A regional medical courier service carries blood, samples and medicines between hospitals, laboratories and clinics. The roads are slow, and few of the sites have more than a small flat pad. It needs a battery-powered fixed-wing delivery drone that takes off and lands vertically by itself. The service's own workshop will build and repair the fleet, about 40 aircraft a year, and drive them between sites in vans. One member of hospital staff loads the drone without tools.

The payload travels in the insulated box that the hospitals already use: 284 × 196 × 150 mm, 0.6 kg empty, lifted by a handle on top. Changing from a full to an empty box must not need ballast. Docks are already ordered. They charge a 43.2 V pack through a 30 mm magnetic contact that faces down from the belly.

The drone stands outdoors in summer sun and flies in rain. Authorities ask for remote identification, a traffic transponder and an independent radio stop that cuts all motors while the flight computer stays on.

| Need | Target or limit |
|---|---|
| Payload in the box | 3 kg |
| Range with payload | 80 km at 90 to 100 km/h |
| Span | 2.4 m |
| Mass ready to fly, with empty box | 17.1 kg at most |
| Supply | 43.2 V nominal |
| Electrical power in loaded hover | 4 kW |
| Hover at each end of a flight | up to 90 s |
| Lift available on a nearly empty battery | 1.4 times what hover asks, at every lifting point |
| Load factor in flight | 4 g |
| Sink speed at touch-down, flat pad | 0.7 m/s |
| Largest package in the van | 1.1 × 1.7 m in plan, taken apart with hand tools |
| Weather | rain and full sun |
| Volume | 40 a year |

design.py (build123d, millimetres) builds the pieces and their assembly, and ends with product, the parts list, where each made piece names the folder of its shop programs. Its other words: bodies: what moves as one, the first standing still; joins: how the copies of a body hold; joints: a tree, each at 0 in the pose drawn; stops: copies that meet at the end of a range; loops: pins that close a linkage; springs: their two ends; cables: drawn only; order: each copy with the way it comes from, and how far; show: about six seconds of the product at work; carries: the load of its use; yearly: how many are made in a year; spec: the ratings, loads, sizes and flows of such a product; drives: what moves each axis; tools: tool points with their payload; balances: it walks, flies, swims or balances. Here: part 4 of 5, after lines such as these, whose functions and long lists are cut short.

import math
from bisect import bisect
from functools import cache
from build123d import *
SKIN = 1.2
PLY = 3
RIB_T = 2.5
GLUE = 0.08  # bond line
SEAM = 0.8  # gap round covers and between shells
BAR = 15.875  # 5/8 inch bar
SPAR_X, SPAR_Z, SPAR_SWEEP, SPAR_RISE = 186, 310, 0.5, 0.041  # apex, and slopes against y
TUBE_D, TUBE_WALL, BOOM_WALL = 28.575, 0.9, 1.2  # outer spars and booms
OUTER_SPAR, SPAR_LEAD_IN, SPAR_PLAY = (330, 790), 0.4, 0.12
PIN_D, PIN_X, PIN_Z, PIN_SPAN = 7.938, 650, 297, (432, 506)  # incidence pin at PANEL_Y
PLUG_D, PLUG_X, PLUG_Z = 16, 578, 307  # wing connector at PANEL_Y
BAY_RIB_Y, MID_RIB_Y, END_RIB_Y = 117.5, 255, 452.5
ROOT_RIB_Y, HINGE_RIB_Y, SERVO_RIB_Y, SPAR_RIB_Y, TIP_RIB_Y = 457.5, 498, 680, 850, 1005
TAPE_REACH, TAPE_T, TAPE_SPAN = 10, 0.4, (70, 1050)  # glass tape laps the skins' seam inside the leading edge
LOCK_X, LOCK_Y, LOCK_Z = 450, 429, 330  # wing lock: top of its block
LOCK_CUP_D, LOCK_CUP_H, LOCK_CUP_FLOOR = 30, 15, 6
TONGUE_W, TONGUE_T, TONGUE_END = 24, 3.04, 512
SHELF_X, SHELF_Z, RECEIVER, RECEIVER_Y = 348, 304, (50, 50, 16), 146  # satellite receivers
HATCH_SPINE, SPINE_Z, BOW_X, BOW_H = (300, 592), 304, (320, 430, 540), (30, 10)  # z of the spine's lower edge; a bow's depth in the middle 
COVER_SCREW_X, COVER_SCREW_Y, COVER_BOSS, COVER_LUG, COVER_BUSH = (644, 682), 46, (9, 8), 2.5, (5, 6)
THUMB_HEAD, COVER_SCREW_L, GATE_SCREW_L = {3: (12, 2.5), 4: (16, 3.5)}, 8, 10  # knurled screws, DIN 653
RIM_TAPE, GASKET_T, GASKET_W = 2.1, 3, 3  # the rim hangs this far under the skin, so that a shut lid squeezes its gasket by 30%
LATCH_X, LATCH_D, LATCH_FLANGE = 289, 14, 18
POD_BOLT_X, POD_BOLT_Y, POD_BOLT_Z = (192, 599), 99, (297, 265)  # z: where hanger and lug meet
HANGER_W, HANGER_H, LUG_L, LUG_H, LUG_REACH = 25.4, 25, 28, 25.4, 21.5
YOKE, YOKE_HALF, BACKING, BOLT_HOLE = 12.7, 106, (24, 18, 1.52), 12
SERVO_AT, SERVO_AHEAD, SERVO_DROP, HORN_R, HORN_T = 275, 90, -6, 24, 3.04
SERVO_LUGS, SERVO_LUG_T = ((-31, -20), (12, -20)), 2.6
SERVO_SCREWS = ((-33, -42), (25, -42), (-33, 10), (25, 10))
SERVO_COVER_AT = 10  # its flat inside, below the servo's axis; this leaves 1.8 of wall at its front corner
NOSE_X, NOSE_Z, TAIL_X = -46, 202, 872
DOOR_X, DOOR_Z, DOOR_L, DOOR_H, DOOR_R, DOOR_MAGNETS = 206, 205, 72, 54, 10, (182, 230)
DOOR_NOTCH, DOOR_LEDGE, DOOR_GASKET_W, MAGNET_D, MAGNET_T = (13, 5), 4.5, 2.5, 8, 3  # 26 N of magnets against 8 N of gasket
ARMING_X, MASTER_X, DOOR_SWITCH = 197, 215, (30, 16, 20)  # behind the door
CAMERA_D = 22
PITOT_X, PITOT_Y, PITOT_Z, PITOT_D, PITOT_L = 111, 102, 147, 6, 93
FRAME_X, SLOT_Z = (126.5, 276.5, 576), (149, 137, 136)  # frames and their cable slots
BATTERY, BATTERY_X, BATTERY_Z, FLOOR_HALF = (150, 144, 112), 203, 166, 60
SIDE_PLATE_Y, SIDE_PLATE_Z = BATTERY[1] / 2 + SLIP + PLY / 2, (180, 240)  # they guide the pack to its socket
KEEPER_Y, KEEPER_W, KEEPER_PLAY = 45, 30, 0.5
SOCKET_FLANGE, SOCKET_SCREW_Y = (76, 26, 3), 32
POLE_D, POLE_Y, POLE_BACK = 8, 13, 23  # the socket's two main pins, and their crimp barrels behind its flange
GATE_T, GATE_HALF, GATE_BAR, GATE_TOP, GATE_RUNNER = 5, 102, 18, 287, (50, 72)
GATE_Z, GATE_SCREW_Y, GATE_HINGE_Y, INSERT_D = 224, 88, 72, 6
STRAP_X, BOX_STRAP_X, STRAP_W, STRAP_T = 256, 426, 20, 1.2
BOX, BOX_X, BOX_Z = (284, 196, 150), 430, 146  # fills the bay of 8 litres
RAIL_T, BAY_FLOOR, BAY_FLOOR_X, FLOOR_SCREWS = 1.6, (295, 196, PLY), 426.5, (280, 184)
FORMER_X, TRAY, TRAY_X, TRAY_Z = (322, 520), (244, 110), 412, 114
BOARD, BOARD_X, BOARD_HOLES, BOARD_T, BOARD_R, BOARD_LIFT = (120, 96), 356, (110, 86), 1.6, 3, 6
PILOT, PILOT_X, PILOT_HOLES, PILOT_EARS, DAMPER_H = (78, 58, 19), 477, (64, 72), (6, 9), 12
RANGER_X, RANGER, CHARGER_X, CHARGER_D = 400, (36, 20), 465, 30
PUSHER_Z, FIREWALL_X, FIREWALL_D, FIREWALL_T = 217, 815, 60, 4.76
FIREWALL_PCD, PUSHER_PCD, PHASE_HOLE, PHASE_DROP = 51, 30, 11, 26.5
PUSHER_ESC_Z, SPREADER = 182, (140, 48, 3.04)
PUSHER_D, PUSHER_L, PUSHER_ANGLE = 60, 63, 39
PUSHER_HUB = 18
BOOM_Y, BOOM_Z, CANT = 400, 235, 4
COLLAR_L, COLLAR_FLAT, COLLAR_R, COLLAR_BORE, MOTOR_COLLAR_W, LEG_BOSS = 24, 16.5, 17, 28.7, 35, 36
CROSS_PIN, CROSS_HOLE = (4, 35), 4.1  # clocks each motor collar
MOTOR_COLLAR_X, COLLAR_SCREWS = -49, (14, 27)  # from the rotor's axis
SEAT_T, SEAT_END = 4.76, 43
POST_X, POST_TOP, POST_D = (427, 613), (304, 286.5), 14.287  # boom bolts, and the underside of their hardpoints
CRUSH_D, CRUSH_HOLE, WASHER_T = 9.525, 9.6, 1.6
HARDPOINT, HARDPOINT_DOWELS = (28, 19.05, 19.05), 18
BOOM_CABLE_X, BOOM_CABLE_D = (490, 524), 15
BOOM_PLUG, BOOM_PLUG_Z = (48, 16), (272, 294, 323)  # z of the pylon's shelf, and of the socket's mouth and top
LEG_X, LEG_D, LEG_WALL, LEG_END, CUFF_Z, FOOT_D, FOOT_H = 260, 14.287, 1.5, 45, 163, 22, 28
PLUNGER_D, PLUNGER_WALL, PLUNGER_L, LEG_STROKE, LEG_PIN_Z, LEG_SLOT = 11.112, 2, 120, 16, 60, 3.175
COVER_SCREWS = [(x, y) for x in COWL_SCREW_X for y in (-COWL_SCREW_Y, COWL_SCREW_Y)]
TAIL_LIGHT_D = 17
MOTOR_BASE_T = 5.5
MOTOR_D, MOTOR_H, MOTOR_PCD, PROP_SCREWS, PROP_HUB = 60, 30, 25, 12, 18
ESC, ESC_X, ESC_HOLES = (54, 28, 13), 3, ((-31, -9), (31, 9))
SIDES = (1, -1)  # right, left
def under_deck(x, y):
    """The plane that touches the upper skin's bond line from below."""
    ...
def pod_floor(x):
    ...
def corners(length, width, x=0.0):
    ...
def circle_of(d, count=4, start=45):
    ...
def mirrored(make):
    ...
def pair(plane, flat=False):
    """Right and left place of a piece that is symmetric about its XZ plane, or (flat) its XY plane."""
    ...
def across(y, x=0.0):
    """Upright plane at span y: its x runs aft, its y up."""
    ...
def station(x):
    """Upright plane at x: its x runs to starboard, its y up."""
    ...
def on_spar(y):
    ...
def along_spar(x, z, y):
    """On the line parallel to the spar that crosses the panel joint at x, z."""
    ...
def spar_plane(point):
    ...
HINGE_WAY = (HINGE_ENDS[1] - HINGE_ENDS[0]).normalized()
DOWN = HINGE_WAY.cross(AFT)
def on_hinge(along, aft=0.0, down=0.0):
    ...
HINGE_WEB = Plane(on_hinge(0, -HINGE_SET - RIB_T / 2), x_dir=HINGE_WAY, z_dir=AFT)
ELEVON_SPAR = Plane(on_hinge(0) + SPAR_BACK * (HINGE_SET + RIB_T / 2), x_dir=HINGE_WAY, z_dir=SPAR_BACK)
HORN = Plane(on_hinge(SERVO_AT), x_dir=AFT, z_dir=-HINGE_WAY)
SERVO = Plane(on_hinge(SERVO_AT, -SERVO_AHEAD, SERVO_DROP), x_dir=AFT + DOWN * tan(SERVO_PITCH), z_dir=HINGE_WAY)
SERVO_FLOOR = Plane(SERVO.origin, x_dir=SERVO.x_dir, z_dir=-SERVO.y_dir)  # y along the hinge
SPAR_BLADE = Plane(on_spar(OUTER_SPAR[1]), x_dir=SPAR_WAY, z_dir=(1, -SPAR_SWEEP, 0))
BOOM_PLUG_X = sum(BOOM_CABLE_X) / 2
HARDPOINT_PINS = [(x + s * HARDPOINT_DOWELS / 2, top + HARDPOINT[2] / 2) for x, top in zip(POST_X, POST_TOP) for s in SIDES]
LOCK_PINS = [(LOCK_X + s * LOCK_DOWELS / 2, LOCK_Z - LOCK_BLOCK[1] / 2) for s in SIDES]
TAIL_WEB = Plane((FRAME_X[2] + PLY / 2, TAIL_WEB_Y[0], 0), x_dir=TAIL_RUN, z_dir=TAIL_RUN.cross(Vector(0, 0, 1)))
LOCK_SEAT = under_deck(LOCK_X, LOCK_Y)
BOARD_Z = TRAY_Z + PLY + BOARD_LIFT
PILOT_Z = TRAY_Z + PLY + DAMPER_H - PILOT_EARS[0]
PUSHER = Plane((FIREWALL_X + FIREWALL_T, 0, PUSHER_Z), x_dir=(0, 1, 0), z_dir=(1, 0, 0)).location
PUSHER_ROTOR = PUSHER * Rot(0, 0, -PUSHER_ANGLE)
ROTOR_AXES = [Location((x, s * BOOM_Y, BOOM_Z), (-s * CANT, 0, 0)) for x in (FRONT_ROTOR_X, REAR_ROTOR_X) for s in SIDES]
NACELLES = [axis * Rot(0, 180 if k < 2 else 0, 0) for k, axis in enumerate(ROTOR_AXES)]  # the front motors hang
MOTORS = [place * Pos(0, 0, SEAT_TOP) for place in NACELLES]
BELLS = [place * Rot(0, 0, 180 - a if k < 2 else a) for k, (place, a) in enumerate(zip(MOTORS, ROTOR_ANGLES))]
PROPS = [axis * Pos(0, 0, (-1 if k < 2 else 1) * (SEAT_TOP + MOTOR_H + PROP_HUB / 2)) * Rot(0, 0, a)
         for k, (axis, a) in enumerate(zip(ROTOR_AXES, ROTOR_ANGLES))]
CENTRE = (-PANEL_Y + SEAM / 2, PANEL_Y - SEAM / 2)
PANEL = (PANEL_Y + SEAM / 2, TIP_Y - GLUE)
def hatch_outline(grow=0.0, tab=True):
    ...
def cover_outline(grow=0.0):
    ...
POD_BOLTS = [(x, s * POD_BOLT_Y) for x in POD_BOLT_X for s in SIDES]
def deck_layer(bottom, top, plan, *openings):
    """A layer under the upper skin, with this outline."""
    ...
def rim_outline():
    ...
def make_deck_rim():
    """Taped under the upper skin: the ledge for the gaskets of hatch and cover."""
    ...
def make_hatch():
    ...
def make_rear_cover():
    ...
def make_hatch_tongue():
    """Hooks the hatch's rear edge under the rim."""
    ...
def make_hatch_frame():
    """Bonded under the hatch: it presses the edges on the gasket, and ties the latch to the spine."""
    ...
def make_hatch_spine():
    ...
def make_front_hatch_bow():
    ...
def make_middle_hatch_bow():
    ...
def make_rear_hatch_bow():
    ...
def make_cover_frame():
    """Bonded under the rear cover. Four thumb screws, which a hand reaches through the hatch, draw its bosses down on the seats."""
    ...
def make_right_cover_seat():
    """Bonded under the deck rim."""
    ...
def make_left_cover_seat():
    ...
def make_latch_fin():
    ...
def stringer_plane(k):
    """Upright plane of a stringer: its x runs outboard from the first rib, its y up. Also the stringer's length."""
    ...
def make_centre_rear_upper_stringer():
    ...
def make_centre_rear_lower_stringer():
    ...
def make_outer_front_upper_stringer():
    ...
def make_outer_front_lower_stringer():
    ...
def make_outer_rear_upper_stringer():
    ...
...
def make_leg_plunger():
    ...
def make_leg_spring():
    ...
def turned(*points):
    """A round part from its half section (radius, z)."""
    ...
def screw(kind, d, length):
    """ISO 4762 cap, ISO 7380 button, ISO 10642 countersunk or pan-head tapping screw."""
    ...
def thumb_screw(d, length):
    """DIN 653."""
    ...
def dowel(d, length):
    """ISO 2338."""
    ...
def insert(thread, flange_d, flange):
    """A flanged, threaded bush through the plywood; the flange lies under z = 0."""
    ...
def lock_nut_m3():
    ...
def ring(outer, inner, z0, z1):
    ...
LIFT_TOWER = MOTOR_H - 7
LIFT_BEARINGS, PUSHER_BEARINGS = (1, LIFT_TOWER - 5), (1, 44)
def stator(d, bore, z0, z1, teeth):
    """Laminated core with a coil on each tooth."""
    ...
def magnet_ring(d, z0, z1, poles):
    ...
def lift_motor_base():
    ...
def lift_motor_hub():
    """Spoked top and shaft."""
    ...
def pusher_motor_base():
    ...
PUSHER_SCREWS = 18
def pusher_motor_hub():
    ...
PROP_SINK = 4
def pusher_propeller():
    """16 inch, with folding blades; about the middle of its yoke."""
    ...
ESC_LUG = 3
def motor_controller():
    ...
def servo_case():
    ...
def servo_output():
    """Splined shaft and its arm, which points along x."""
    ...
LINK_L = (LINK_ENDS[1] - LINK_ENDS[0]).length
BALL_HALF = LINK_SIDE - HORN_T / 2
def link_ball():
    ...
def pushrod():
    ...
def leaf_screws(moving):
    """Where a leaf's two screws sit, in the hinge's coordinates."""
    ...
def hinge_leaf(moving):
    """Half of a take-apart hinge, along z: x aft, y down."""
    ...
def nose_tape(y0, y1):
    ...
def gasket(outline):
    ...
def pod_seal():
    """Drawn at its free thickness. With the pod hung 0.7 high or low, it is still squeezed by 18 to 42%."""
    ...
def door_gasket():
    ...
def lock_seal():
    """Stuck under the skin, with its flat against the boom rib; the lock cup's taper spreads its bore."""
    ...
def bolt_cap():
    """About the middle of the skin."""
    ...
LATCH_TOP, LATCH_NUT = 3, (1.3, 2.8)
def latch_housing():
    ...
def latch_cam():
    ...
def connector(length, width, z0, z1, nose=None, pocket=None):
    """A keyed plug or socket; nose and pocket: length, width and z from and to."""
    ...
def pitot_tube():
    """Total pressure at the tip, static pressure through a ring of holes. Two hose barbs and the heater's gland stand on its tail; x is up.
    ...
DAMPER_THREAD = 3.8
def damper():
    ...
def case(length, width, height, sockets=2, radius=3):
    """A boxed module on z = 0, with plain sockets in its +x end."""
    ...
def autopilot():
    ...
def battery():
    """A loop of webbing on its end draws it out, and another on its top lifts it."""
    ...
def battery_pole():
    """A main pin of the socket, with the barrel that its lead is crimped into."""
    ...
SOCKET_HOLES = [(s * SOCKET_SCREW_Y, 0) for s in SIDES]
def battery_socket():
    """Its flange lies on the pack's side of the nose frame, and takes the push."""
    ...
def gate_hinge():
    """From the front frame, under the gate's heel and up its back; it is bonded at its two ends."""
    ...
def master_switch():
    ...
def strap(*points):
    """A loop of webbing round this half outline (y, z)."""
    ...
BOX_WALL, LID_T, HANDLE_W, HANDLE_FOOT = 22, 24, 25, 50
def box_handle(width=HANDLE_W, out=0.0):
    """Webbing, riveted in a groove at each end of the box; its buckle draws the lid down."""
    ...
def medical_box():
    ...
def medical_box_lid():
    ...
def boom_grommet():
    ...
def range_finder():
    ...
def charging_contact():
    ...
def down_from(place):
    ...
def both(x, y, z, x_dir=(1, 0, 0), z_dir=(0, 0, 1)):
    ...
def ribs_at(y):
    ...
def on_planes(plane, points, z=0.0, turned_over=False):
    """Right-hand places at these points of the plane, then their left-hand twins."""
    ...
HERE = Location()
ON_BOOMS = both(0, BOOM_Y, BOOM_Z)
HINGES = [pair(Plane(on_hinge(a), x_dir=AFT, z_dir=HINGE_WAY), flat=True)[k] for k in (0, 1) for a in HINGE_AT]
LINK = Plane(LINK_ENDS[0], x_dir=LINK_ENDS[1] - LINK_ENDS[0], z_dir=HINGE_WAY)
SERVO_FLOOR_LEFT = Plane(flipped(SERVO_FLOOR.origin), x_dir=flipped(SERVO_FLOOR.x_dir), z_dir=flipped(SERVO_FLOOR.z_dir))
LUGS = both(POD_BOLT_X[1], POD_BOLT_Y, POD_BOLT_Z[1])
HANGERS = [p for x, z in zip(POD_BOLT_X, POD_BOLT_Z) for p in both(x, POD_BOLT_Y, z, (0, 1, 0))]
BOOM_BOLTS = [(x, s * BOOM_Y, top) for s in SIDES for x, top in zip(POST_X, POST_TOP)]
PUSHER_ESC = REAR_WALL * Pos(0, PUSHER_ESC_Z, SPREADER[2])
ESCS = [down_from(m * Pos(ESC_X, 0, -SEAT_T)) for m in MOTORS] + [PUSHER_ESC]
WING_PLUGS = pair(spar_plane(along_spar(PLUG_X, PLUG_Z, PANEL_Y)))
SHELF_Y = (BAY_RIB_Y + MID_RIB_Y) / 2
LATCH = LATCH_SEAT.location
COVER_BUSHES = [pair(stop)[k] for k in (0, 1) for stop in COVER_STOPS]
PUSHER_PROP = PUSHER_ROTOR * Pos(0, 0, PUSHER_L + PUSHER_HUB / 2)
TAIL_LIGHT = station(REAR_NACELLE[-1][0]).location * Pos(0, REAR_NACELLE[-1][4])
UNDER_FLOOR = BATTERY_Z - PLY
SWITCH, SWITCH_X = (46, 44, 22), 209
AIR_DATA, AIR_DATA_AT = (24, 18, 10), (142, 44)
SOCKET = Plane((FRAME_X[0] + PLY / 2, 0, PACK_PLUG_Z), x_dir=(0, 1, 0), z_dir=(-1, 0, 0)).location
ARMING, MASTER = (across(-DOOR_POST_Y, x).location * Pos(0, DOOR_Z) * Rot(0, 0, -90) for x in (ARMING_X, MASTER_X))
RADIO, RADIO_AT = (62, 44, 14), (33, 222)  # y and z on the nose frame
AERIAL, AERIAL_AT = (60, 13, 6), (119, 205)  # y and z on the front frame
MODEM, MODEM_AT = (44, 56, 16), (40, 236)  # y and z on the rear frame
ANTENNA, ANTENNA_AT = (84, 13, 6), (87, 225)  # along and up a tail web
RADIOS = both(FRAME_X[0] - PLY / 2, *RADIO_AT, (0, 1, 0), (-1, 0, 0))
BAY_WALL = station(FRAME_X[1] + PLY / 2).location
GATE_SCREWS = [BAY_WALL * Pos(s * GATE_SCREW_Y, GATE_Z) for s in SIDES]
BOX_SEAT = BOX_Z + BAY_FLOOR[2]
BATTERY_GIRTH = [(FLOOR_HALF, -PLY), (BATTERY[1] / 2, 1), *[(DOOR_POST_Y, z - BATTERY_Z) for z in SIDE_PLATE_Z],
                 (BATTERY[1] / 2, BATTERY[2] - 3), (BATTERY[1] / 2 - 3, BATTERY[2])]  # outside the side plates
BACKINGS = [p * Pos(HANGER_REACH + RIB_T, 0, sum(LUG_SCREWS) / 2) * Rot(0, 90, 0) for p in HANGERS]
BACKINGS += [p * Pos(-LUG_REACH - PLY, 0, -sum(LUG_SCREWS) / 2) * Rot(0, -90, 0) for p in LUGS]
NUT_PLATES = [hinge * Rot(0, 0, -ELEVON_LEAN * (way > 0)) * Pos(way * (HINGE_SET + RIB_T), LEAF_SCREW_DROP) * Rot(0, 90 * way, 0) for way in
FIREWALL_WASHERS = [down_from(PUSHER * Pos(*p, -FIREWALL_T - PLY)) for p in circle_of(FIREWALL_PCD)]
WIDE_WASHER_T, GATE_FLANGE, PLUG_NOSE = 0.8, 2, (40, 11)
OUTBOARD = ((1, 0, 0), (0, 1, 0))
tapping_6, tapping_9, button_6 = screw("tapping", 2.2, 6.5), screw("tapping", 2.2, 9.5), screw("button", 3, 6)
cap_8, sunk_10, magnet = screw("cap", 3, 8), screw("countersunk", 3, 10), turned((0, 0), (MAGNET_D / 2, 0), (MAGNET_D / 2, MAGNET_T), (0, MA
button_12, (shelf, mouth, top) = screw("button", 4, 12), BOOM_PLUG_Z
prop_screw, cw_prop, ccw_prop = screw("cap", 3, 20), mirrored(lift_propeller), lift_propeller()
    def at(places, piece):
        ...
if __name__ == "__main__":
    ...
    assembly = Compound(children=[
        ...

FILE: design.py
        *at(pair(stringer_plane(1)[0], flat=True), make_centre_rear_upper_stringer()),  # Centre rear upper stringer
        *at(pair(stringer_plane(1)[0], flat=True), make_centre_rear_lower_stringer()),  # Centre rear lower stringer
        HERE * nose_tape(TAPE_SPAN[0], CENTRE[1]),  # Right centre tape-1
        HERE * mirrored(lambda: nose_tape(TAPE_SPAN[0], CENTRE[1])),  # Left centre tape-1
        *at([Location(p) for p in BOOM_BOLTS], make_hardpoint()),  # Hardpoint
        *at(on_planes(across(BOOM_Y), HARDPOINT_PINS, 12, True), dowel(3, 24)),  # Hardpoint dowel
        *at(on_planes(across(END_RIB_Y + RIB_T / 2), LOCK_PINS), dowel(3, 45)),  # Lock dowel
        *at(both(BOOM_PLUG_X, BOOM_Y, 0), connector(BOOM_PLUG[0] + 4, HARDPOINT[1], mouth, top, pocket=(PLUG_NOSE[0] + 0.6, PLUG_NOSE[1] + 0.6, mouth, mouth + 11))),  # Boom socket
        *at(both(LOCK_X, LOCK_Y, LOCK_Z, (0, 1, 0)), make_lock_block()),  # Lock block
        *at(both(LOCK_X, LOCK_Y, LOCK_Z + TONGUE_T), make_lock_cup()),  # Lock cup
        *at(pair(Plane(LOCK_SEAT.origin, x_dir=LOCK_SEAT.y_dir, z_dir=LOCK_SEAT.z_dir)), lock_seal()),  # Lock seal
        *at(both(LOCK_X, LOCK_Y, LOCK_Z + TONGUE_T + LOCK_CUP_FLOOR), screw("cap", 6, 20)),  # Lock screw
        *at(HANGERS, make_pod_hanger()),  # Pod hanger
        *at(BACKINGS, make_backing_plate()),  # Backing plate
        *at([plate * Pos(*p, BACKING[2]) for plate in BACKINGS[:4] for p in BACKING_HOLES], button_12),  # Hanger screw
        *at([p * Pos(0, 0, HANGER_H) for p in HANGERS], screw("cap", 5, 40)),  # Pod bolt
        *at([Pos(0, 0, SKIN / 2 + GLUE) * under_deck(*p).location for p in POD_BOLTS], bolt_cap()),  # Bolt cap
        *at(both(SHELF_X, SHELF_Y, SHELF_Z), make_receiver_shelf()),  # Receiver shelf
        *at(both(SHELF_X, RECEIVER_Y, SHELF_Z + RIB_T / 2, (0, -1, 0)), case(*RECEIVER, 1, 8)),  # Satellite receiver
        *at(WING_PLUGS, turned((0, -24), (PLUG_D / 2, -24), (PLUG_D / 2, 0), (5, 0), (5, -8), (0, -8))),  # Wing socket
        *at(WING_PLUGS, turned((0, -7), (4.9, -7), (4.9, 0.2), (PLUG_D / 2, 0.2), (PLUG_D / 2, 22), (0, 22))),  # Wing plug
        HERE * make_deck_rim(),  # Deck rim-1
        HERE * deck_layer(-RIM_TAPE, -GLUE / 2, rim_outline(), hatch_outline(SEAM), cover_outline(SEAM)),  # Rim tape-1
        HERE * gasket(lambda grow: hatch_outline(grow, tab=False)),  # Hatch gasket-1
        HERE * gasket(cover_outline),  # Cover gasket-1
        HERE * make_hatch(),  # Hatch-1
        HERE * make_hatch_tongue(),  # Hatch tongue-1
        HERE * make_hatch_frame(),  # Hatch frame-1
        across(0).location * make_hatch_spine(),  # Hatch spine-1
        station(BOW_X[0]).location * make_front_hatch_bow(),  # Front hatch bow-1
        station(BOW_X[1]).location * make_middle_hatch_bow(),  # Middle hatch bow-1
        station(BOW_X[2]).location * make_rear_hatch_bow(),  # Rear hatch bow-1
        HERE * make_rear_cover(),  # Rear cover-1
        HERE * make_cover_frame(),  # Cover frame-1
        HERE * make_right_cover_seat(),  # Right cover seat-1
        HERE * make_left_cover_seat(),  # Left cover seat-1
        *at(COVER_BUSHES, ring(COVER_BUSH[0], 3, 0, COVER_BUSH[1])),  # Cover bush
        *at([down_from(p * Pos(0, 0, -COVER_LUG)) for p in COVER_BUSHES], thumb_screw(3, COVER_SCREW_L)),  # Cover screw
        LATCH * latch_housing(),  # Latch housing-1
        LATCH * ring(LATCH_FLANGE, LATCH_D, *LATCH_NUT),  # Latch nut-1
        LATCH * latch_cam(),  # Latch cam-1
        LATCH * Pos(0, 0, LATCH_TOP) * make_latch_fin(),  # Latch fin-1

        HERE * make_right_upper_skin(),  # Right upper skin-1
        HERE * make_right_lower_skin(),  # Right lower skin-1
        HERE * make_left_upper_skin(),  # Left upper skin-1
        HERE * make_left_lower_skin(),  # Left lower skin-1
        *at(pair(spar_plane(on_spar(OUTER_SPAR[0]))), make_outer_spar()),  # Outer spar
        *at(pair(SPAR_BLADE, flat=True), make_spar_blade()),  # Spar blade
        *at(pair(spar_plane(along_spar(PIN_X, PIN_Z, PIN_SPAN[0]))), make_incidence_pin()),  # Incidence pin
        *at(both(LOCK_X, LOCK_Y, LOCK_Z + TONGUE_T / 2, (SPAR_SWEEP, 1, 0)), make_lock_tongue()),  # Lock tongue
        *at(ribs_at(ROOT_RIB_Y), make_root_rib()),  # Root rib
        *at(ribs_at(HINGE_RIB_Y), make_hinge_rib()),  # Hinge rib
        *at(ribs_at(SERVO_RIB_Y), make_servo_rib()),  # Servo rib
        *at(ribs_at(SPAR_RIB_Y), make_spar_rib()),  # Spar rib
        *at(ribs_at(TIP_RIB_Y), make_tip_rib()),  # Tip rib
        *at(pair(HINGE_WEB, flat=True), make_hinge_web()),  # Hinge web
        *at(pair(stringer_plane(2)[0], flat=True), make_outer_front_upper_stringer()),  # Outer front upper stringer
        *at(pair(stringer_plane(2)[0], flat=True), make_outer_front_lower_stringer()),  # Outer front lower stringer
        *at(pair(stringer_plane(3)[0], flat=True), make_outer_rear_upper_stringer()),  # Outer rear upper stringer
        *at(pair(stringer_plane(3)[0], flat=True), make_outer_rear_lower_stringer()),  # Outer rear lower stringer
        HERE * nose_tape(PANEL[0], TAPE_SPAN[1]),  # Right outer tape-1
        HERE * mirrored(lambda: nose_tape(PANEL[0], TAPE_SPAN[1])),  # Left outer tape-1
        TIP_BED.location * make_right_tip(),  # Right tip-1
        pair(TIP_BED)[1] * make_left_tip(),  # Left tip-1
        HERE * make_right_tip_lens(),  # Right tip lens-1
        HERE * make_left_tip_lens(),  # Left tip lens-1
        *at(pair(TIP_LED_AT), turned((0, -2), (3, -2), (3, 0), (1.5, 0), (1.5, 4), (0.8, 5), (0, 5))),  # Navigation light
        HERE * make_right_elevon_top(),  # Right elevon top-1
        HERE * make_right_elevon_bottom(),  # Right elevon bottom-1
        HERE * make_left_elevon_top(),  # Left elevon top-1
        HERE * make_left_elevon_bottom(),  # Left elevon bottom-1
        *at(pair(ELEVON_SPAR, flat=True), make_elevon_spar()),  # Elevon spar
        *at(ribs_at(ELEVON_RIB_Y[0]), make_inner_elevon_rib()),  # Inner elevon rib
        *at(ribs_at(ELEVON_RIB_Y[1]), make_outer_elevon_rib()),  # Outer elevon rib
        *at(pair(HORN, flat=True), make_elevon_horn()),  # Elevon horn
        *at(HINGES, hinge_leaf(False)),  # Hinge wing leaf
        *at(HINGES, hinge_leaf(True)),  # Hinge elevon leaf
        *at(pair(Plane(on_hinge(HINGE_PIN_START), x_dir=DOWN, z_dir=HINGE_WAY)), make_hinge_pin()),  # Hinge pin
        *at(NUT_PLATES, make_hinge_nut_plate()),  # Hinge nut plate
        *at([hinge * p for moving in (False, True) for hinge in HINGES for p in leaf_screws(moving)], screw("countersunk", 2, 8)),  # Hinge screw
        SERVO_FLOOR.location * make_right_servo_frame(),  # Right servo frame-1
        SERVO_FLOOR_LEFT.location * make_left_servo_frame(),  # Left servo frame-1
        SERVO_FLOOR.location * make_right_servo_cover(),  # Right servo cover-1
        SERVO_FLOOR_LEFT.location * make_left_servo_cover(),  # Left servo cover-1
        *at(pair(SERVO), servo_case()),  # Servo case
        *at(pair(Plane(SERVO.origin, x_dir=DOWN, z_dir=HINGE_WAY)), servo_output()),  # Servo output
        *at(on_planes(SERVO_FLOOR, SERVO_LUGS, -SERVO_LUG_T / 2, True), tapping_9),  # Servo screw
        *at(on_planes(SERVO_FLOOR, SERVO_SCREWS, -SERVO_COVER_AT - SERVO_COVER_SEAT, True), tapping_6),  # Servo cover screw
        *at(pair(LINK), pushrod()),  # Pushrod
        *at(on_planes(LINK, ((0, 0), (LINK_L, 0))), link_ball()),  # Link ball
        *at(on_planes(LINK, ((0, 0), (LINK_L, 0)), BALL_HALF), screw("cap", 3, 10)),  # Link screw

        HERE * make_front_shoulder(),  # Front shoulder-1
        HERE * make_right_shoulder(),  # Right shoulder-1
        HERE * make_left_shoulder(),  # Left shoulder-1
        HERE * make_nose(),  # Nose-1
        HERE * make_belly(),  # Belly-1
        HERE * make_right_front_gutter(),  # Right front gutter-1
        HERE * make_left_front_gutter(),  # Left front gutter-1
        HERE * make_right_rear_gutter(),  # Right rear gutter-1
        HERE * make_left_rear_gutter(),  # Left rear gutter-1
        HERE * pod_seal(),  # Pod seal-1
        HERE * make_tail_cone(),  # Tail cone-1
        HERE * make_side_door(),  # Side door-1
        HERE * door_gasket(),  # Door gasket-1
        *at([across(-DOOR_POST_Y + k * MAGNET_T, x).location * Pos(0, DOOR_Z) for k in (0, 1) for x in DOOR_MAGNETS], magnet),  # Door magnet
        HERE * make_right_pitot_mast(),  # Right pitot mast-1
        HERE * make_left_pitot_mast(),  # Left pitot mast-1
        *at(both(PITOT_X, PITOT_Y, PITOT_Z, (0, 0, 1), (-1, 0, 0)), pitot_tube()),  # Pitot tube
        station(NOSE_X).location * Pos(0, NOSE_Z) * turned((0, 1), (7, 1.5), (9, -1), (CAMERA_D / 2, -1), (CAMERA_D / 2, 26), (0, 26)),  # Nose camera-1
        station(FRAME_X[0]).location * make_nose_frame(),  # Nose frame-1
        station(FRAME_X[1]).location * make_front_frame(),  # Front frame-1
        station(FRAME_X[2]).location * make_rear_frame(),  # Rear frame-1
        station(FORMER_X[0]).location * make_front_former(),  # Front former-1
        station(FORMER_X[1]).location * make_rear_former(),  # Rear former-1
        *at(ribs_at(SIDE_PLATE_Y), make_side_plate()),  # Side plate
        Location((0, 0, FLOOR_Z)) * make_battery_floor(),  # Battery floor-1
        *at(LUGS, make_pod_lug()),  # Pod lug
        *at([plate * Pos(*p, BACKING[2]) for plate in BACKINGS[4:] for p in BACKING_HOLES], button_12),  # Lug screw
        Location((POD_BOLT_X[0], 0, POD_BOLT_Z[0])) * make_pod_yoke(),  # Pod yoke-1
        *at(pair(Plane((BOX_X, RAIL_Y, BOX_Z - RAIL_T), x_dir=(0, -1, 0), z_dir=(-1, 0, 0)), flat=True), make_payload_rail()),  # Payload rail
        Location((0, 0, BOX_Z)) * make_bay_floor(),  # Bay floor-1
        *at([Location((*p, BOX_SEAT)) for p in FLOOR_POSTS], tapping_6),  # Floor screw
        Location((BOX_X, 0, BOX_SEAT)) * medical_box(),  # Medical box-1
        Location((BOX_X, 0, BOX_SEAT + BOX[2] - LID_T)) * medical_box_lid(),  # Medical box lid-1
        Location((BOX_X, 0, BOX_SEAT)) * box_handle(),  # Medical box handle-1
        Location((BOX_STRAP_X, 0, BOX_SEAT)) * strap((RAIL_Y, -RAIL_T - BAY_FLOOR[2]), (RAIL_Y, BAR), (BOX[1] / 2, BOX[2] - 5), (BOX[1] / 2 - 5, BOX[2])),  # Payload strap-1
        Location((BATTERY_X, 0, BATTERY_Z)) * battery(),  # Battery-1
        Location((STRAP_X, 0, BATTERY_Z)) * strap(*BATTERY_GIRTH),  # Battery strap-1

        *at(both(POD_BOLT_X[0], KEEPER_Y, POD_BOLT_Z[0] - YOKE), make_battery_keeper()),  # Battery keeper
        SOCKET * battery_socket(),  # Battery socket-1
        *at([SOCKET * Pos(s * POLE_Y, 0) for s in SIDES], battery_pole()),  # Battery pole
        *at([down_from(SOCKET * Pos(*p, -SOCKET_FLANGE[2])) for p in SOCKET_HOLES], screw("countersunk", 3, 12)),  # Socket screw
        *at([SOCKET * Pos(*p, PLY) for p in SOCKET_HOLES], ring(9, 3.2, 0, WIDE_WASHER_T)),  # Socket washer
        *at([SOCKET * Pos(*p, PLY + WIDE_WASHER_T) for p in SOCKET_HOLES], lock_nut_m3()),  # Socket nut
        BAY_WALL * make_battery_gate(),  # Battery gate-1
        *at(both(0, GATE_HINGE_Y, 0), gate_hinge()),  # Gate hinge
        *at([p * Pos(0, 0, -PLY) for p in GATE_SCREWS], insert(4, 10, GATE_FLANGE)),  # Gate insert
        *at([p * Pos(0, 0, GATE_T) for p in GATE_SCREWS], thumb_screw(4, GATE_SCREW_L)),  # Gate screw
        down_from(Location((SWITCH_X, 0, UNDER_FLOOR))) * case(*SWITCH),  # Main switch-1
        *at([down_from(p) for p in both(*AIR_DATA_AT, UNDER_FLOOR)], case(*AIR_DATA, 1)),  # Airspeed sensor
        ARMING * case(*DOOR_SWITCH, 1),  # Arming plug-1
        MASTER * master_switch(),  # Master switch-1
        *at(both(FRAME_X[2] + PLY / 2, *MODEM_AT, (0, 0, -1), (1, 0, 0)), case(*MODEM, 3)),  # LTE modem
        RADIOS[0] * case(*RADIO, 3),  # Termination unit-1
        RADIOS[1] * case(*RADIO, 3),  # Transponder-1
        *at(both(FRAME_X[1] + PLY / 2, *AERIAL_AT, (0, 0, 1), (1, 0, 0)), case(*AERIAL, 1)),  # Radio antenna
        *at(pair(Plane(TAIL_WEB.from_local_coords((*ANTENNA_AT, -PLY / 2)), x_dir=-TAIL_WEB.x_dir, z_dir=-TAIL_WEB.z_dir)), case(*ANTENNA, 1)),  # LTE antenna
        Location((RANGER_X, 0, pod_floor(RANGER_X) - 0.4)) * range_finder(),  # Range finder-1
        Location((CHARGER_X, 0, pod_floor(CHARGER_X) - 0.4)) * charging_contact(),  # Charging contact-1
        Location((0, 0, TRAY_Z + PLY / 2)) * make_avionics_tray(),  # Avionics tray-1
        Location((BOARD_X, 0, BOARD_Z)) * make_power_board(),  # Power board-1
        *at([down_from(Location((*p, TRAY_Z + PLY))) for p in BOARD_POSTS], insert(3, 8, BOARD_LIFT)),  # Board spacer
        *at([Location((*p, BOARD_Z + BOARD_T)) for p in BOARD_POSTS], screw("button", 3, 8)),  # Board screw
        Location((PILOT_X, 0, PILOT_Z)) * autopilot(),  # Autopilot-1
        *at([Location((*p, TRAY_Z + PLY)) for p in PILOT_POSTS], damper()),  # Damper
        *at([down_from(Location((*p, TRAY_Z))) for p in PILOT_POSTS] + [Location((*p, PILOT_Z + PILOT_EARS[1])) for p in PILOT_POSTS], button_6),  # Damper screw

        PUSHER * make_firewall(),  # Firewall-1
        PUSHER * Pos(0, 0, -FIREWALL_T) * make_heat_shield(),  # Heat shield-1
        *at(pair(TAIL_WEB, flat=True), make_tail_web()),  # Tail web
        *at(FIREWALL_WASHERS, ring(9, 3.2, 0, WIDE_WASHER_T)),  # Firewall washer
        *at([p * Pos(0, 0, WIDE_WASHER_T) for p in FIREWALL_WASHERS], cap_8),  # Firewall screw
        *at([down_from(PUSHER * Pos(*p, -FIREWALL_T)) for p in circle_of(PUSHER_PCD)], screw("cap", 4, 10)),  # Pusher motor screw
        PUSHER * pusher_motor_base(),  # Pusher motor base-1
        PUSHER * stator(PUSHER_D - 8.6, 21, 12, 49, 12),  # Pusher motor stator-1
        *at([PUSHER * Pos(0, 0, z) for z in PUSHER_BEARINGS], ring(16, 8.04, 0, 5)),  # Pusher motor bearing
        PUSHER_ROTOR * magnet_ring(PUSHER_D, 10, 58, 14),  # Pusher motor bell-1
        PUSHER_ROTOR * pusher_motor_hub(),  # Pusher motor shaft-1
        PUSHER_PROP * pusher_propeller(),  # Pusher propeller-1
        *at([PUSHER_PROP * Pos(*p, PUSHER_HUB / 2 - PROP_SINK) for p in circle_of(PUSHER_SCREWS, 2, 0)], screw("cap", 4, 20)),  # Pusher propeller screw
        PUSHER_ROTOR * Pos(0, 0, PUSHER_L) * make_spinner(),  # Spinner-1
        PUSHER_PROP * Pos(0, 0, PUSHER_HUB / 2 + SPINNER_SEAT) * screw("cap", 4, 12),  # Spinner screw-1
        PUSHER * Pos(0, -PHASE_DROP) * ring(PHASE_HOLE, 8.6, -FIREWALL_T - 1.5, 0),  # Firewall grommet-1
        PUSHER_ESC * Pos(0, 0, -SPREADER[2]) * make_heat_spreader(),  # Heat spreader-1
        *at([down_from(PUSHER_ESC * Pos(*p, -SPREADER[2] - PLY)) for p in ESC_HOLES], screw("button", 3, 16)),  # Pusher controller screw
        *at([PUSHER_ESC * Pos(*p, ESC_LUG) for p in ESC_HOLES], lock_nut_m3()),  # Pusher controller nut

        *at(ON_BOOMS, make_boom_tube()),  # Boom tube
        *at([boom * station(x).location for boom in ON_BOOMS for x in POST_X], make_boom_collar()),  # Boom collar
        *at([Location((x, y, BOOM_Z - COLLAR_R)) for x, y, _ in BOOM_BOLTS], make_crush_sleeve()),  # Crush sleeve
        *at([Location((x, y, BOOM_Z - COLLAR_R - WASHER_T)) for x, y, _ in BOOM_BOLTS], ring(12, 6.4, 0, WASHER_T)),  # Boom washer
        *at([boom * Pos(x, 0, TUBE_D / 2) for boom in ON_BOOMS for x in BOOM_CABLE_X], boom_grommet()),  # Boom grommet
        *at(both(POST_X[0], BOOM_Y, BOOM_Z + COLLAR_R), make_front_post()),  # Front post
        *at(both(POST_X[1], BOOM_Y, BOOM_Z + COLLAR_R), make_rear_post()),  # Rear post
        *at([down_from(p) for p in both(POST_X[0], BOOM_Y, BOOM_Z - COLLAR_R - WASHER_T)], screw("cap", 6, 100)),  # Front boom bolt
        *at([down_from(p) for p in both(POST_X[1], BOOM_Y, BOOM_Z - COLLAR_R - WASHER_T)], screw("cap", 6, 90)),  # Rear boom bolt
        HERE * make_right_pylon(),  # Right pylon-1
        HERE * make_left_pylon(),  # Left pylon-1
        *at(both(BOOM_PLUG_X, BOOM_Y, 0), connector(*BOOM_PLUG, shelf, mouth, nose=(*PLUG_NOSE, mouth, mouth + 10))),  # Boom plug
        *at(ON_BOOMS, make_front_sleeve()),  # Front sleeve
        *at(ON_BOOMS, make_rear_sleeve()),  # Rear sleeve
        *at([down_from(boom) * station(LEG_X).location for boom in ON_BOOMS], make_leg_collar()),  # Leg collar
        *at(both(LEG_X, BOOM_Y, LEG_TOP), dowel(3, 6)),  # Leg dowel
        *at(both(LEG_X, BOOM_Y, LEG_END), make_leg()),  # Leg
        *at(both(LEG_X, BOOM_Y, LEG_TOP - SPRING_L), make_leg_spring()),  # Leg spring
        *at(both(LEG_X, BOOM_Y, FOOT_SOLE), make_leg_plunger()),  # Leg plunger
        *at(both(LEG_X, BOOM_Y - 7, LEG_PIN_Z, *OUTBOARD), dowel(3, 14)),  # Leg pin
        *at(both(LEG_X, BOOM_Y, 0), turned((0, 0), (FOOT_D / 2 - 1, 0), (FOOT_D / 2, 1.5), (FOOT_D / 2 - 2, FOOT_H), (PLUNGER_D / 2, FOOT_H), (PLUNGER_D / 2, FOOT_SOLE), (0, FOOT_SOLE))),  # Leg foot
        *at(both(0, BOOM_Y, 0), make_fin_spar()),  # Fin spar
        Location((0, BOOM_Y, 0)) * make_right_fin(),  # Right fin-1
        Location((0, -BOOM_Y, 0)) * make_left_fin(),  # Left fin-1
        *at(both(0, BOOM_Y, 0), make_fin_foot()),  # Fin foot
        *at([n * station(MOTOR_COLLAR_X).location * Rot(0, turn, 0) for n, turn in zip(NACELLES, (180, 0, 0, 180))], make_motor_collar()),  # Motor collar
        *at([p for x in CROSS_PIN_X for p in both(x, BOOM_Y - CROSS_PIN[1] / 2, BOOM_Z, *OUTBOARD)], dowel(*CROSS_PIN)),  # Cross pin
        *at(MOTORS, make_motor_seat()),  # Motor seat
        *at([m * Pos(p) for m in MOTORS for p in corners(*COLLAR_SCREWS, MOTOR_COLLAR_X)], sunk_10),  # Seat screw
        *at([down_from(m * Pos(*p, -SEAT_T)) for m in MOTORS for p in circle_of(MOTOR_PCD)], sunk_10),  # Motor screw
        *at(ESCS, motor_controller()),  # Motor controller
        *at([esc * Pos(*p, ESC_LUG) for esc in ESCS[:4] for p in ESC_HOLES], cap_8),  # Controller screw
        *at(MOTORS, lift_motor_base()),  # Lift motor base
        *at(MOTORS, stator(MOTOR_D - 8.6, 19, 6, LIFT_TOWER + 0.5, 24)),  # Lift motor stator
        *at([m * Pos(0, 0, z) for m in MOTORS for z in LIFT_BEARINGS], ring(15, 6.04, 0, 5)),  # Lift motor bearing
        *at(BELLS, magnet_ring(MOTOR_D, 5, MOTOR_H - 1.5, 28)),  # Lift motor bell
        *at(BELLS, lift_motor_hub()),  # Lift motor shaft
        *at((PROPS[0], PROPS[3]), ccw_prop),  # Anticlockwise propeller
        *at((PROPS[1], PROPS[2]), cw_prop),  # Clockwise propeller
        *at([b * Pos(*p, MOTOR_H + PROP_HUB - PROP_SINK) for b in BELLS for p in circle_of(PROP_SCREWS, 2, 0)], prop_screw),  # Propeller screw
        *at(NACELLES[:2], make_front_nacelle()),  # Front nacelle
        *at(NACELLES[:2], make_front_cowl()),  # Front cowl
        *at(NACELLES[:2], make_front_port_lens()),  # Front port lens
        *at(NACELLES[:2], make_front_starboard_lens()),  # Front starboard lens
        *at(NACELLES[2:], make_rear_nacelle()),  # Rear nacelle
        *at(NACELLES[2:], make_rear_cowl()),  # Rear cowl
        *at(NACELLES[2:], make_rear_port_lens()),  # Rear port lens
        *at(NACELLES[2:], make_rear_starboard_lens()),  # Rear starboard lens
        *at([m * Pos(*p, COVER_FLOOR) for m in MOTORS for p in COVER_SCREWS], button_6),  # Cowl screw
        *at([n * TAIL_LIGHT for n in NACELLES[2:]], turned((0, -9), (5, -9), (5, 0), (TAIL_LIGHT_D / 2, 0), (TAIL_LIGHT_D / 2 - 1, 3), (4.5, 5.5), (0, 6.5))),  # Tail light
    ])


# ================================================================ the product
WHITE, ORANGE, ALLOY, HARD_ALLOY = "white paint", "#f05006 paint", "aluminium 6061-T6", "aluminium 7075-T6"


def made(material, finish, *names):
    return {name: {"folder": name.lower().replace(" ", "_"), "material": material, "finish": finish} for name in names}


def handed(*names):
    return [f"{hand} {name}" for name in names for hand in ("Right", "Left")]


def unit(name, grams, finish="black plastic", material="ABS", **more):
    return {"bought": name, "grams": grams, "finish": finish, "material": material, **more}


def tapped(d, points, top, bottom, male=False):
    return [{"male": male, "d": d, "pitch": {3: 0.5, 4: 0.7, 14: 1}[d], "from": [x, y, top], "to": [x, y, bottom]} for x, y in points]


LIFT_MOTOR = "brushless outrunner motor 60 mm, 24N28P, 300 rpm/V, 44 V, 55 A rated and 80 A peak"
PUSHER_MOTOR = "brushless outrunner motor 60 mm, 12N14P, 220 rpm/V, 44 V, 28 A rated and 48 A peak"
SERVO_UNIT = "sealed wing servo 15 mm, metal gears 290:1, 7.4 V 2.5 A, 2 N m"
LINK_UNIT, LATCH_UNIT = "pushrod M3 with two ball links", "sealed quarter-turn cam latch with detent and adjustable grip"
BOX_UNIT = "insulated medical box 3.8 L with lid and carrying handle, 2 to 8 C"
GLASS_TAPE, FOAM_TAPE = "glass tape 25 mm, laid in epoxy", "self-adhesive soft EPDM foam sealing tape, 14 kPa at 30% squeeze,"
SOCKET_UNIT = "flanged blind-mate socket with lead-in and 1 mm of float, 100 V, 2 contacts 250 A, 2 contacts 30 A and CAN"
BOOM_CONTACTS = "4 contacts 80 A and 4 signal contacts"
STRINGER_NAMES = [[f"{place} {side} stringer" for side in ("upper", "lower")] for place in ("Centre front", "Centre rear", "Outer front", "Outer rear")]
PIECES = {
    **made("ASA", WHITE, "Centre upper skin", "Centre lower skin", "Hatch", "Rear cover", "Belly"),
    **made("ASA", ORANGE, *handed("upper skin", "lower skin", "elevon top", "elevon bottom")),
    **made("ASA", "white plastic", "Deck rim", "Bay rib", "Bay rib doubler", "Mid rib", "Inner boom rib", "Outer boom rib", "End rib", "Rear spar", "Receiver shelf", "Root rib",
           "Hinge rib", "Servo rib", "Spar rib", "Tip rib", "Hinge web", "Elevon spar", "Inner elevon rib", "Outer elevon rib",
           "Hatch spine", "Front hatch bow", "Middle hatch bow", "Rear hatch bow", *sum(STRINGER_NAMES, [])),
    **made("ASA", "black plastic", *handed("servo frame")),
    **made("plywood", "birch", "Nose frame", "Front frame", "Rear frame", "Front former", "Rear former", "Side plate", "Battery floor", "Battery gate", "Bay floor",
           "Avionics tray", "Heat shield", "Tail web"),
    **made(ALLOY, "aluminium", "Main spar", "Outer spar", "Incidence pin", "Lock tongue", "Hardpoint", "Lock block", "Lock cup", "Pod hanger", "Pod lug",
           "Payload rail", "Firewall", "Elevon horn", "Boom collar", "Leg collar", "Motor collar", "Motor seat", "Front post", "Rear post",
           "Spar blade", "Crush sleeve", "Heat spreader", "Backing plate", "Hinge nut plate", "Pod yoke", "Fin spar", "Spar fitting"),
    **made(HARD_ALLOY, "aluminium", "Boom tube", "Leg", "Leg plunger"),
    **made("spring steel", "zinc steel", "Leg spring"),
    **made("stainless steel 304", "stainless steel", "Hinge pin"),
    **made("resin", WHITE, "Hatch tongue", "Latch fin", "Front shoulder", *handed("shoulder", "pylon"), "Nose", "Tail cone", "Side door", "Spinner",
           "Front sleeve", "Front nacelle", "Front cowl"),
    **made("resin", "white plastic", "Hatch frame", "Cover frame", *handed("cover seat", "front gutter", "rear gutter"), "Battery keeper"),
    **made("resin", ORANGE, *handed("tip", "fin", "servo cover"), "Rear sleeve", "Rear nacelle", "Rear cowl"),
    **made("resin", "black paint", *handed("pitot mast")),
    **made("resin", "clear", *handed("tip lens"), "Front port lens", "Front starboard lens", "Rear port lens", "Rear starboard lens"),
    **made("rubber EPDM", "black rubber", "Fin foot"),
    **made("FR4", "green", "Power board"),
    **{name: {"bought": size, "finish": "stainless steel"} for name, size in {
        "Lock screw": "ISO4762 M6x20", "Pod bolt": "ISO4762 M5x40", "Front boom bolt": "ISO4762 M6x100", "Rear boom bolt": "ISO4762 M6x90",
        "Servo screw": "TAPPING 2.2x9.5", "Servo cover screw": "TAPPING 2.2x6.5", "Pusher controller screw": "ISO7380 M3x16",
        "Pusher controller nut": "ISO10511 M3", "Hanger screw": "ISO7380 M4x12", "Boom washer": "ISO7089 M6",
        "Link screw": "ISO4762 M3x10", "Lug screw": "ISO7380 M4x12", "Board screw": "ISO7380 M3x8", "Socket screw": "ISO10642 M3x12", "Socket nut": "ISO10511 M3",
        "Hinge screw": "ISO10642 M2x8", "Floor screw": "TAPPING 2.2x6.5", "Hardpoint dowel": "ISO2338 3x24",
        "Lock dowel": "ISO2338 3x45", "Cross pin": "ISO2338 4x35", "Leg dowel": "ISO2338 3x6", "Leg pin": "ISO2338 3x14",
        "Damper screw": "ISO7380 M3x6", "Cowl screw": "ISO7380 M3x6", "Firewall screw": "ISO4762 M3x8", "Controller screw": "ISO4762 M3x8",
        "Pusher motor screw": "ISO4762 M4x10", "Pusher propeller screw": "ISO4762 M4x20", "Spinner screw": "ISO4762 M4x12",
        "Seat screw": "ISO10642 M3x10", "Motor screw": "ISO10642 M3x10", "Propeller screw": "ISO4762 M3x20"}.items()},
    "Door magnet": {"bought": f"MAGNET {MAGNET_D}x{MAGNET_T}"},
    "Cover screw": unit("knurled thumb screw DIN 653 M3x8 with locking patch", 2.5, "stainless steel", "stainless steel 304", threads=tapped(3, [(0, 0)], 0, -COVER_SCREW_L, male=True)),
    "Gate screw": unit("knurled thumb screw DIN 653 M4x10 with locking patch", 6, "stainless steel", "stainless steel 304", threads=tapped(4, [(0, 0)], 0, -GATE_SCREW_L, male=True)),
    "Cover bush": unit("threaded bush M3 x 6 for bonding", 0.6, "brass", "brass C360", threads=tapped(3, [(0, 0)], 0, COVER_BUSH[1])),
    "Lift motor base": unit(LIFT_MOTOR, 22, "black anodised aluminium", ALLOY, threads=tapped(3, circle_of(MOTOR_PCD), 0, MOTOR_BASE_T)),
    "Lift motor stator": unit(LIFT_MOTOR, 155, "copper", "copper"),
    "Lift motor bearing": unit(LIFT_MOTOR, 4, "steel", "bearing steel 100Cr6"),
    "Lift motor bell": unit(LIFT_MOTOR, 90, "black paint", "mild steel S235"),
    "Lift motor shaft": unit(LIFT_MOTOR, 22, "aluminium", ALLOY, threads=tapped(3, circle_of(PROP_SCREWS, 2, 0), MOTOR_H, MOTOR_H - 6)),
    "Pusher motor base": unit(PUSHER_MOTOR, 40, "black anodised aluminium", ALLOY, threads=tapped(4, circle_of(PUSHER_PCD), 0, 7)),
    "Pusher motor stator": unit(PUSHER_MOTOR, 270, "copper", "copper"),
    "Pusher motor bearing": unit(PUSHER_MOTOR, 4, "steel", "bearing steel 100Cr6"),
    "Pusher motor bell": unit(PUSHER_MOTOR, 140, "black paint", "mild steel S235"),
    "Pusher motor shaft": unit(PUSHER_MOTOR, 55, "black anodised aluminium", ALLOY, threads=tapped(4, circle_of(PUSHER_SCREWS, 2, 0), PUSHER_L, PUSHER_L - 8)
                               + tapped(4, [(0, 0)], PUSHER_L + PUSHER_HUB - 0.5, PUSHER_L + PUSHER_HUB - 11)),
    "Anticlockwise propeller": unit("folding carbon propeller 20 x 6.5 inch, anticlockwise", 55, material="PA6-GF30"),
    "Clockwise propeller": unit("folding carbon propeller 20 x 6.5 inch, clockwise", 55, material="PA6-GF30"),
    "Pusher propeller": unit("folding carbon pusher propeller 16 x 12 inch with yoke", 55, material="PA6-GF30"),
    "Motor controller": unit("sealed brushless motor controller 85 V 80 A with bulk capacitors, plugs, heat sink, position LEDs and lamp output", 70,
                             "black anodised aluminium", ALLOY),
    "Servo case": unit(SERVO_UNIT, 38, "red anodised aluminium", ALLOY),
    "Servo output": unit(SERVO_UNIT, 4, "aluminium", ALLOY, threads=tapped(3, [(HORN_R, 0)], HORN_T / 2, -HORN_T / 2)),
    "Pushrod": unit(LINK_UNIT, 6), "Link ball": unit(LINK_UNIT, 1, "steel", "stainless steel 304"),
    "Hinge wing leaf": unit("outer leaf of a take-apart hinge 28 mm", 2.7, "stainless steel", "stainless steel 304"),
    "Hinge elevon leaf": unit("inner leaf of a take-apart hinge 28 mm", 2.7, "stainless steel", "stainless steel 304"),
    "Latch housing": unit(LATCH_UNIT, 3, "aluminium", ALLOY, threads=tapped(LATCH_D, [(0, 0)], LATCH_NUT[1], 0, male=True)),
    "Latch nut": unit("ring nut M14 x 1", 0.4, WHITE, ALLOY, threads=tapped(LATCH_D, [(0, 0)], *LATCH_NUT[::-1])),
    "Latch cam": unit(LATCH_UNIT, 4, "stainless steel", "stainless steel 304"),
    "Battery": unit("lithium-ion battery pack 12S6P 43.2 V 24 Ah with protection board, fuses, thermistor, blind-mate plug and two webbing handles", 5500, "dark grey plastic"),
    "Battery socket": unit(SOCKET_UNIT, 26), "Battery pole": unit(SOCKET_UNIT, 12, "copper", "copper"),
    "Gate hinge": unit("polyester webbing 20 mm, 35 mm long", 1, "black fabric", "fabric"),
    "Battery strap": unit("webbing strap 20 mm with buckle", 12, "black fabric", "fabric"),
    "Payload strap": unit("webbing strap 20 mm with quick-release buckle", 16, "black fabric", "fabric"),
    "Medical box": unit(BOX_UNIT, 470, "white plastic", "PP"), "Medical box lid": unit(BOX_UNIT, 120, "#f05006 plastic", "PP"),
    "Medical box handle": unit(BOX_UNIT, 14, "black fabric", "fabric"),
    "Main switch": unit("potted solid-state anti-spark switch 100 V 300 A with current sensor and CAN", 80, "black anodised aluminium", ALLOY),
    "Arming plug": unit("arming plug and service socket 12 V 1 A", 14, "red plastic"),
    "Master switch": unit("sealed rocker switch, two-pole changeover, 60 V 1 A", 10),
    "Autopilot": unit("sealed flight and mission computer 24 V 10 W with three inertial units and a 5 V 5 A outlet", 150, "dark grey anodised aluminium", ALLOY),
    "Satellite receiver": unit("RTK satellite receiver with patch antenna 5 V 1 W", 45),
    "LTE modem": unit("sealed LTE modem 5 V 3 W", 45), "LTE antenna": unit("LTE blade antenna with SMA lead", 8),
    "Transponder": unit("ADS-B, collision-warning and remote-ID transceiver 5 V 2 W", 40),
    "Termination unit": unit("flight termination receiver 5 V 1 W with its own protected cell", 50, "red plastic"),
    "Radio antenna": unit("blade antenna 860 to 1090 MHz with SMA lead", 6),
    "Airspeed sensor": unit("differential pressure sensor 5 V with two hose barbs and a heater outlet", 8),
    "Pitot tube": unit("heated pitot-static probe 6 mm 5 V 3 W with thermostat and two tail barbs", 12, "stainless steel", "stainless steel 304"),
    "Nose camera": unit("sealed forward camera 5 V 1 W", 14), "Range finder": unit("laser range finder 5 V 1 W", 12),
    "Charging contact": unit("magnetic charging connector 60 V 20 A, dead until docked", 25),
    "Navigation light": unit("navigation LED 7.4 V 0.5 W with resistor", 1, "clear", "PC"),
    "Tail light": unit("white strobe lamp 7.4 V 1 W", 4, "clear", "PC"),
    "Wing socket": unit("keyed floating panel socket, 6 pins 7 A", 8), "Wing plug": unit("keyed panel plug, 6 pins 7 A", 8),
    "Boom socket": unit(f"keyed floating socket 100 V, {BOOM_CONTACTS}", 22), "Boom plug": unit(f"keyed plug 100 V, {BOOM_CONTACTS}", 18),
    "Board spacer": unit("threaded spacer M3 x 6 with spigot", 1, "aluminium", ALLOY, threads=tapped(3, [(0, 0)], -BOARD_LIFT, PLY)),
    "Gate insert": unit("flanged threaded bush M4", 1.5, "stainless steel", "stainless steel 304", threads=tapped(4, [(0, 0)], PLY, -GATE_FLANGE)),
    **{name: unit("wide washer ISO 7093 M3", 0.3, "stainless steel", "stainless steel 304") for name in ("Firewall washer", "Socket washer")},
    # Four of these carry the autopilot's 150 g at 35 Hz; the rotors turn at 77 to 116.
    "Damper": unit("silicone gel mount 10 x 12, 1.8 N/mm, M3 female both ends", 1.5, "grey rubber", "silicone",
                   threads=tapped(3, [(0, 0)], DAMPER_H, DAMPER_H - DAMPER_THREAD) + tapped(3, [(0, 0)], 0, DAMPER_THREAD)),
    **{name: unit(GLASS_TAPE, 8, "white fabric", "fabric") for name in handed("centre tape", "outer tape")},
    "Rim tape": unit("acrylic foam bonding tape 2 mm", 16, "grey rubber", "foam"),
    "Hatch gasket": unit(f"{FOAM_TAPE} 3 x 3 mm, 1 m", 2, "black rubber", "foam"), "Cover gasket": unit(f"{FOAM_TAPE} 3 x 3 mm, 0.4 m", 1, "black rubber", "foam"),
    "Pod seal": unit(f"{FOAM_TAPE} 6 x 6.5 mm, 1.5 m", 7, "black rubber", "foam"), "Door gasket": unit(f"{FOAM_TAPE} 3 x 2.5 mm, 0.3 m", 0.3, "black rubber", "foam"),
    "Lock seal": unit("self-adhesive EPDM sealing washer 29 x 40 x 2.5, trimmed", 1.5, "black rubber", "rubber EPDM"),
    "Bolt cap": unit("rubber blanking plug for a 12 mm hole", 0.2, "grey rubber", "rubber"),
    "Boom grommet": unit("rubber grommet for a 15 mm hole", 0.5, "black rubber", "rubber"),
    "Firewall grommet": unit("rubber sleeve for an 11 mm hole", 0.3, "black rubber", "rubber"),
    "Leg foot": unit("rubber ferrule for 11 mm tube", 8, "black rubber", "rubber"),
}


def copies(name, *numbers):
    return [f"{name}-{n}" for n in numbers]


def nth(name, k, each):
    """The k-th set (from 1) of so many copies."""
    return copies(name, *range(each * (k - 1) + 1, each * k + 1))


def put(what, way=None, travel=40, **more):
    step = {"put": [what] if isinstance(what, str) else list(what), **more}
    return step | {"from": list(Vector(way).normalized()), "travel": travel} if way else step


def bond(one, *others):
    """Epoxy that holds to 120 C, on bare faces; ASA is cemented to ASA with methacrylate. Tapes have their own adhesive. Radios, sensors and switches
    sit on adhesive pads, which peel."""
    return [[one, other, "glue"] for other in others]


def axis_of(place, local=(0, 0, 1)):
    return (place * Pos(local)).position - place.position


UP, BELOW, AHEAD, BEHIND = (0, 0, 1), (0, 0, -1), (-1, 0, 0), (1, 0, 0)
ROTORS = ("front right rotor", "front left rotor", "rear right rotor", "rear left rotor")
PROPELLERS = ("Anticlockwise propeller-1", "Clockwise propeller-1", "Clockwise propeller-2", "Anticlockwise propeller-2")
bodies, joins, joints, stops, springs, loops, drives = {"airframe": []}, [], [], [], [], [], []
wing_steps, panel_steps, boom_steps, last_steps = [], [], [], []

for k, rotor in enumerate(ROTORS, 1):
    bodies[rotor] = [f"Lift motor bell-{k}", f"Lift motor shaft-{k}", PROPELLERS[k - 1], *nth("Propeller screw", k, 2)]
    joints.append({"name": rotor, "type": "hinge", "on": "airframe", "moves": rotor, "at": MOTORS[k - 1].position, "axis": axis_of(ROTOR_AXES[k - 1])})
    drives.append({"joint": rotor, "by": [f"Lift motor stator-{k}", f"Lift motor bell-{k}"], "rated": 1.7, "peak": 2.5, "speed": 54000})
    last_steps += [put(PROPELLERS[k - 1], axis_of(MOTORS[k - 1])), put(nth("Propeller screw", k, 2), axis_of(MOTORS[k - 1]))]
bodies["pusher"] = ["Pusher motor bell-1", "Pusher motor shaft-1", "Pusher propeller-1", *copies("Pusher propeller screw", 1, 2), "Spinner-1", "Spinner screw-1"]
joints.append({"name": "pusher", "type": "hinge", "on": "airframe", "moves": "pusher", "at": PUSHER.position, "axis": AHEAD})
drives.append({"joint": "pusher", "by": ["Pusher motor stator-1", "Pusher motor bell-1"], "rated": 1.2, "peak": 2, "speed": 48000})
bodies["hatch latch"] = ["Latch cam-1", "Latch fin-1"]
joints.append({"name": "hatch latch", "type": "hinge", "on": "airframe", "moves": "hatch latch", "at": LATCH.position, "axis": axis_of(LATCH), "range": [0, 90],
               "holds_by": ["Latch housing-1", "Latch cam-1"]})
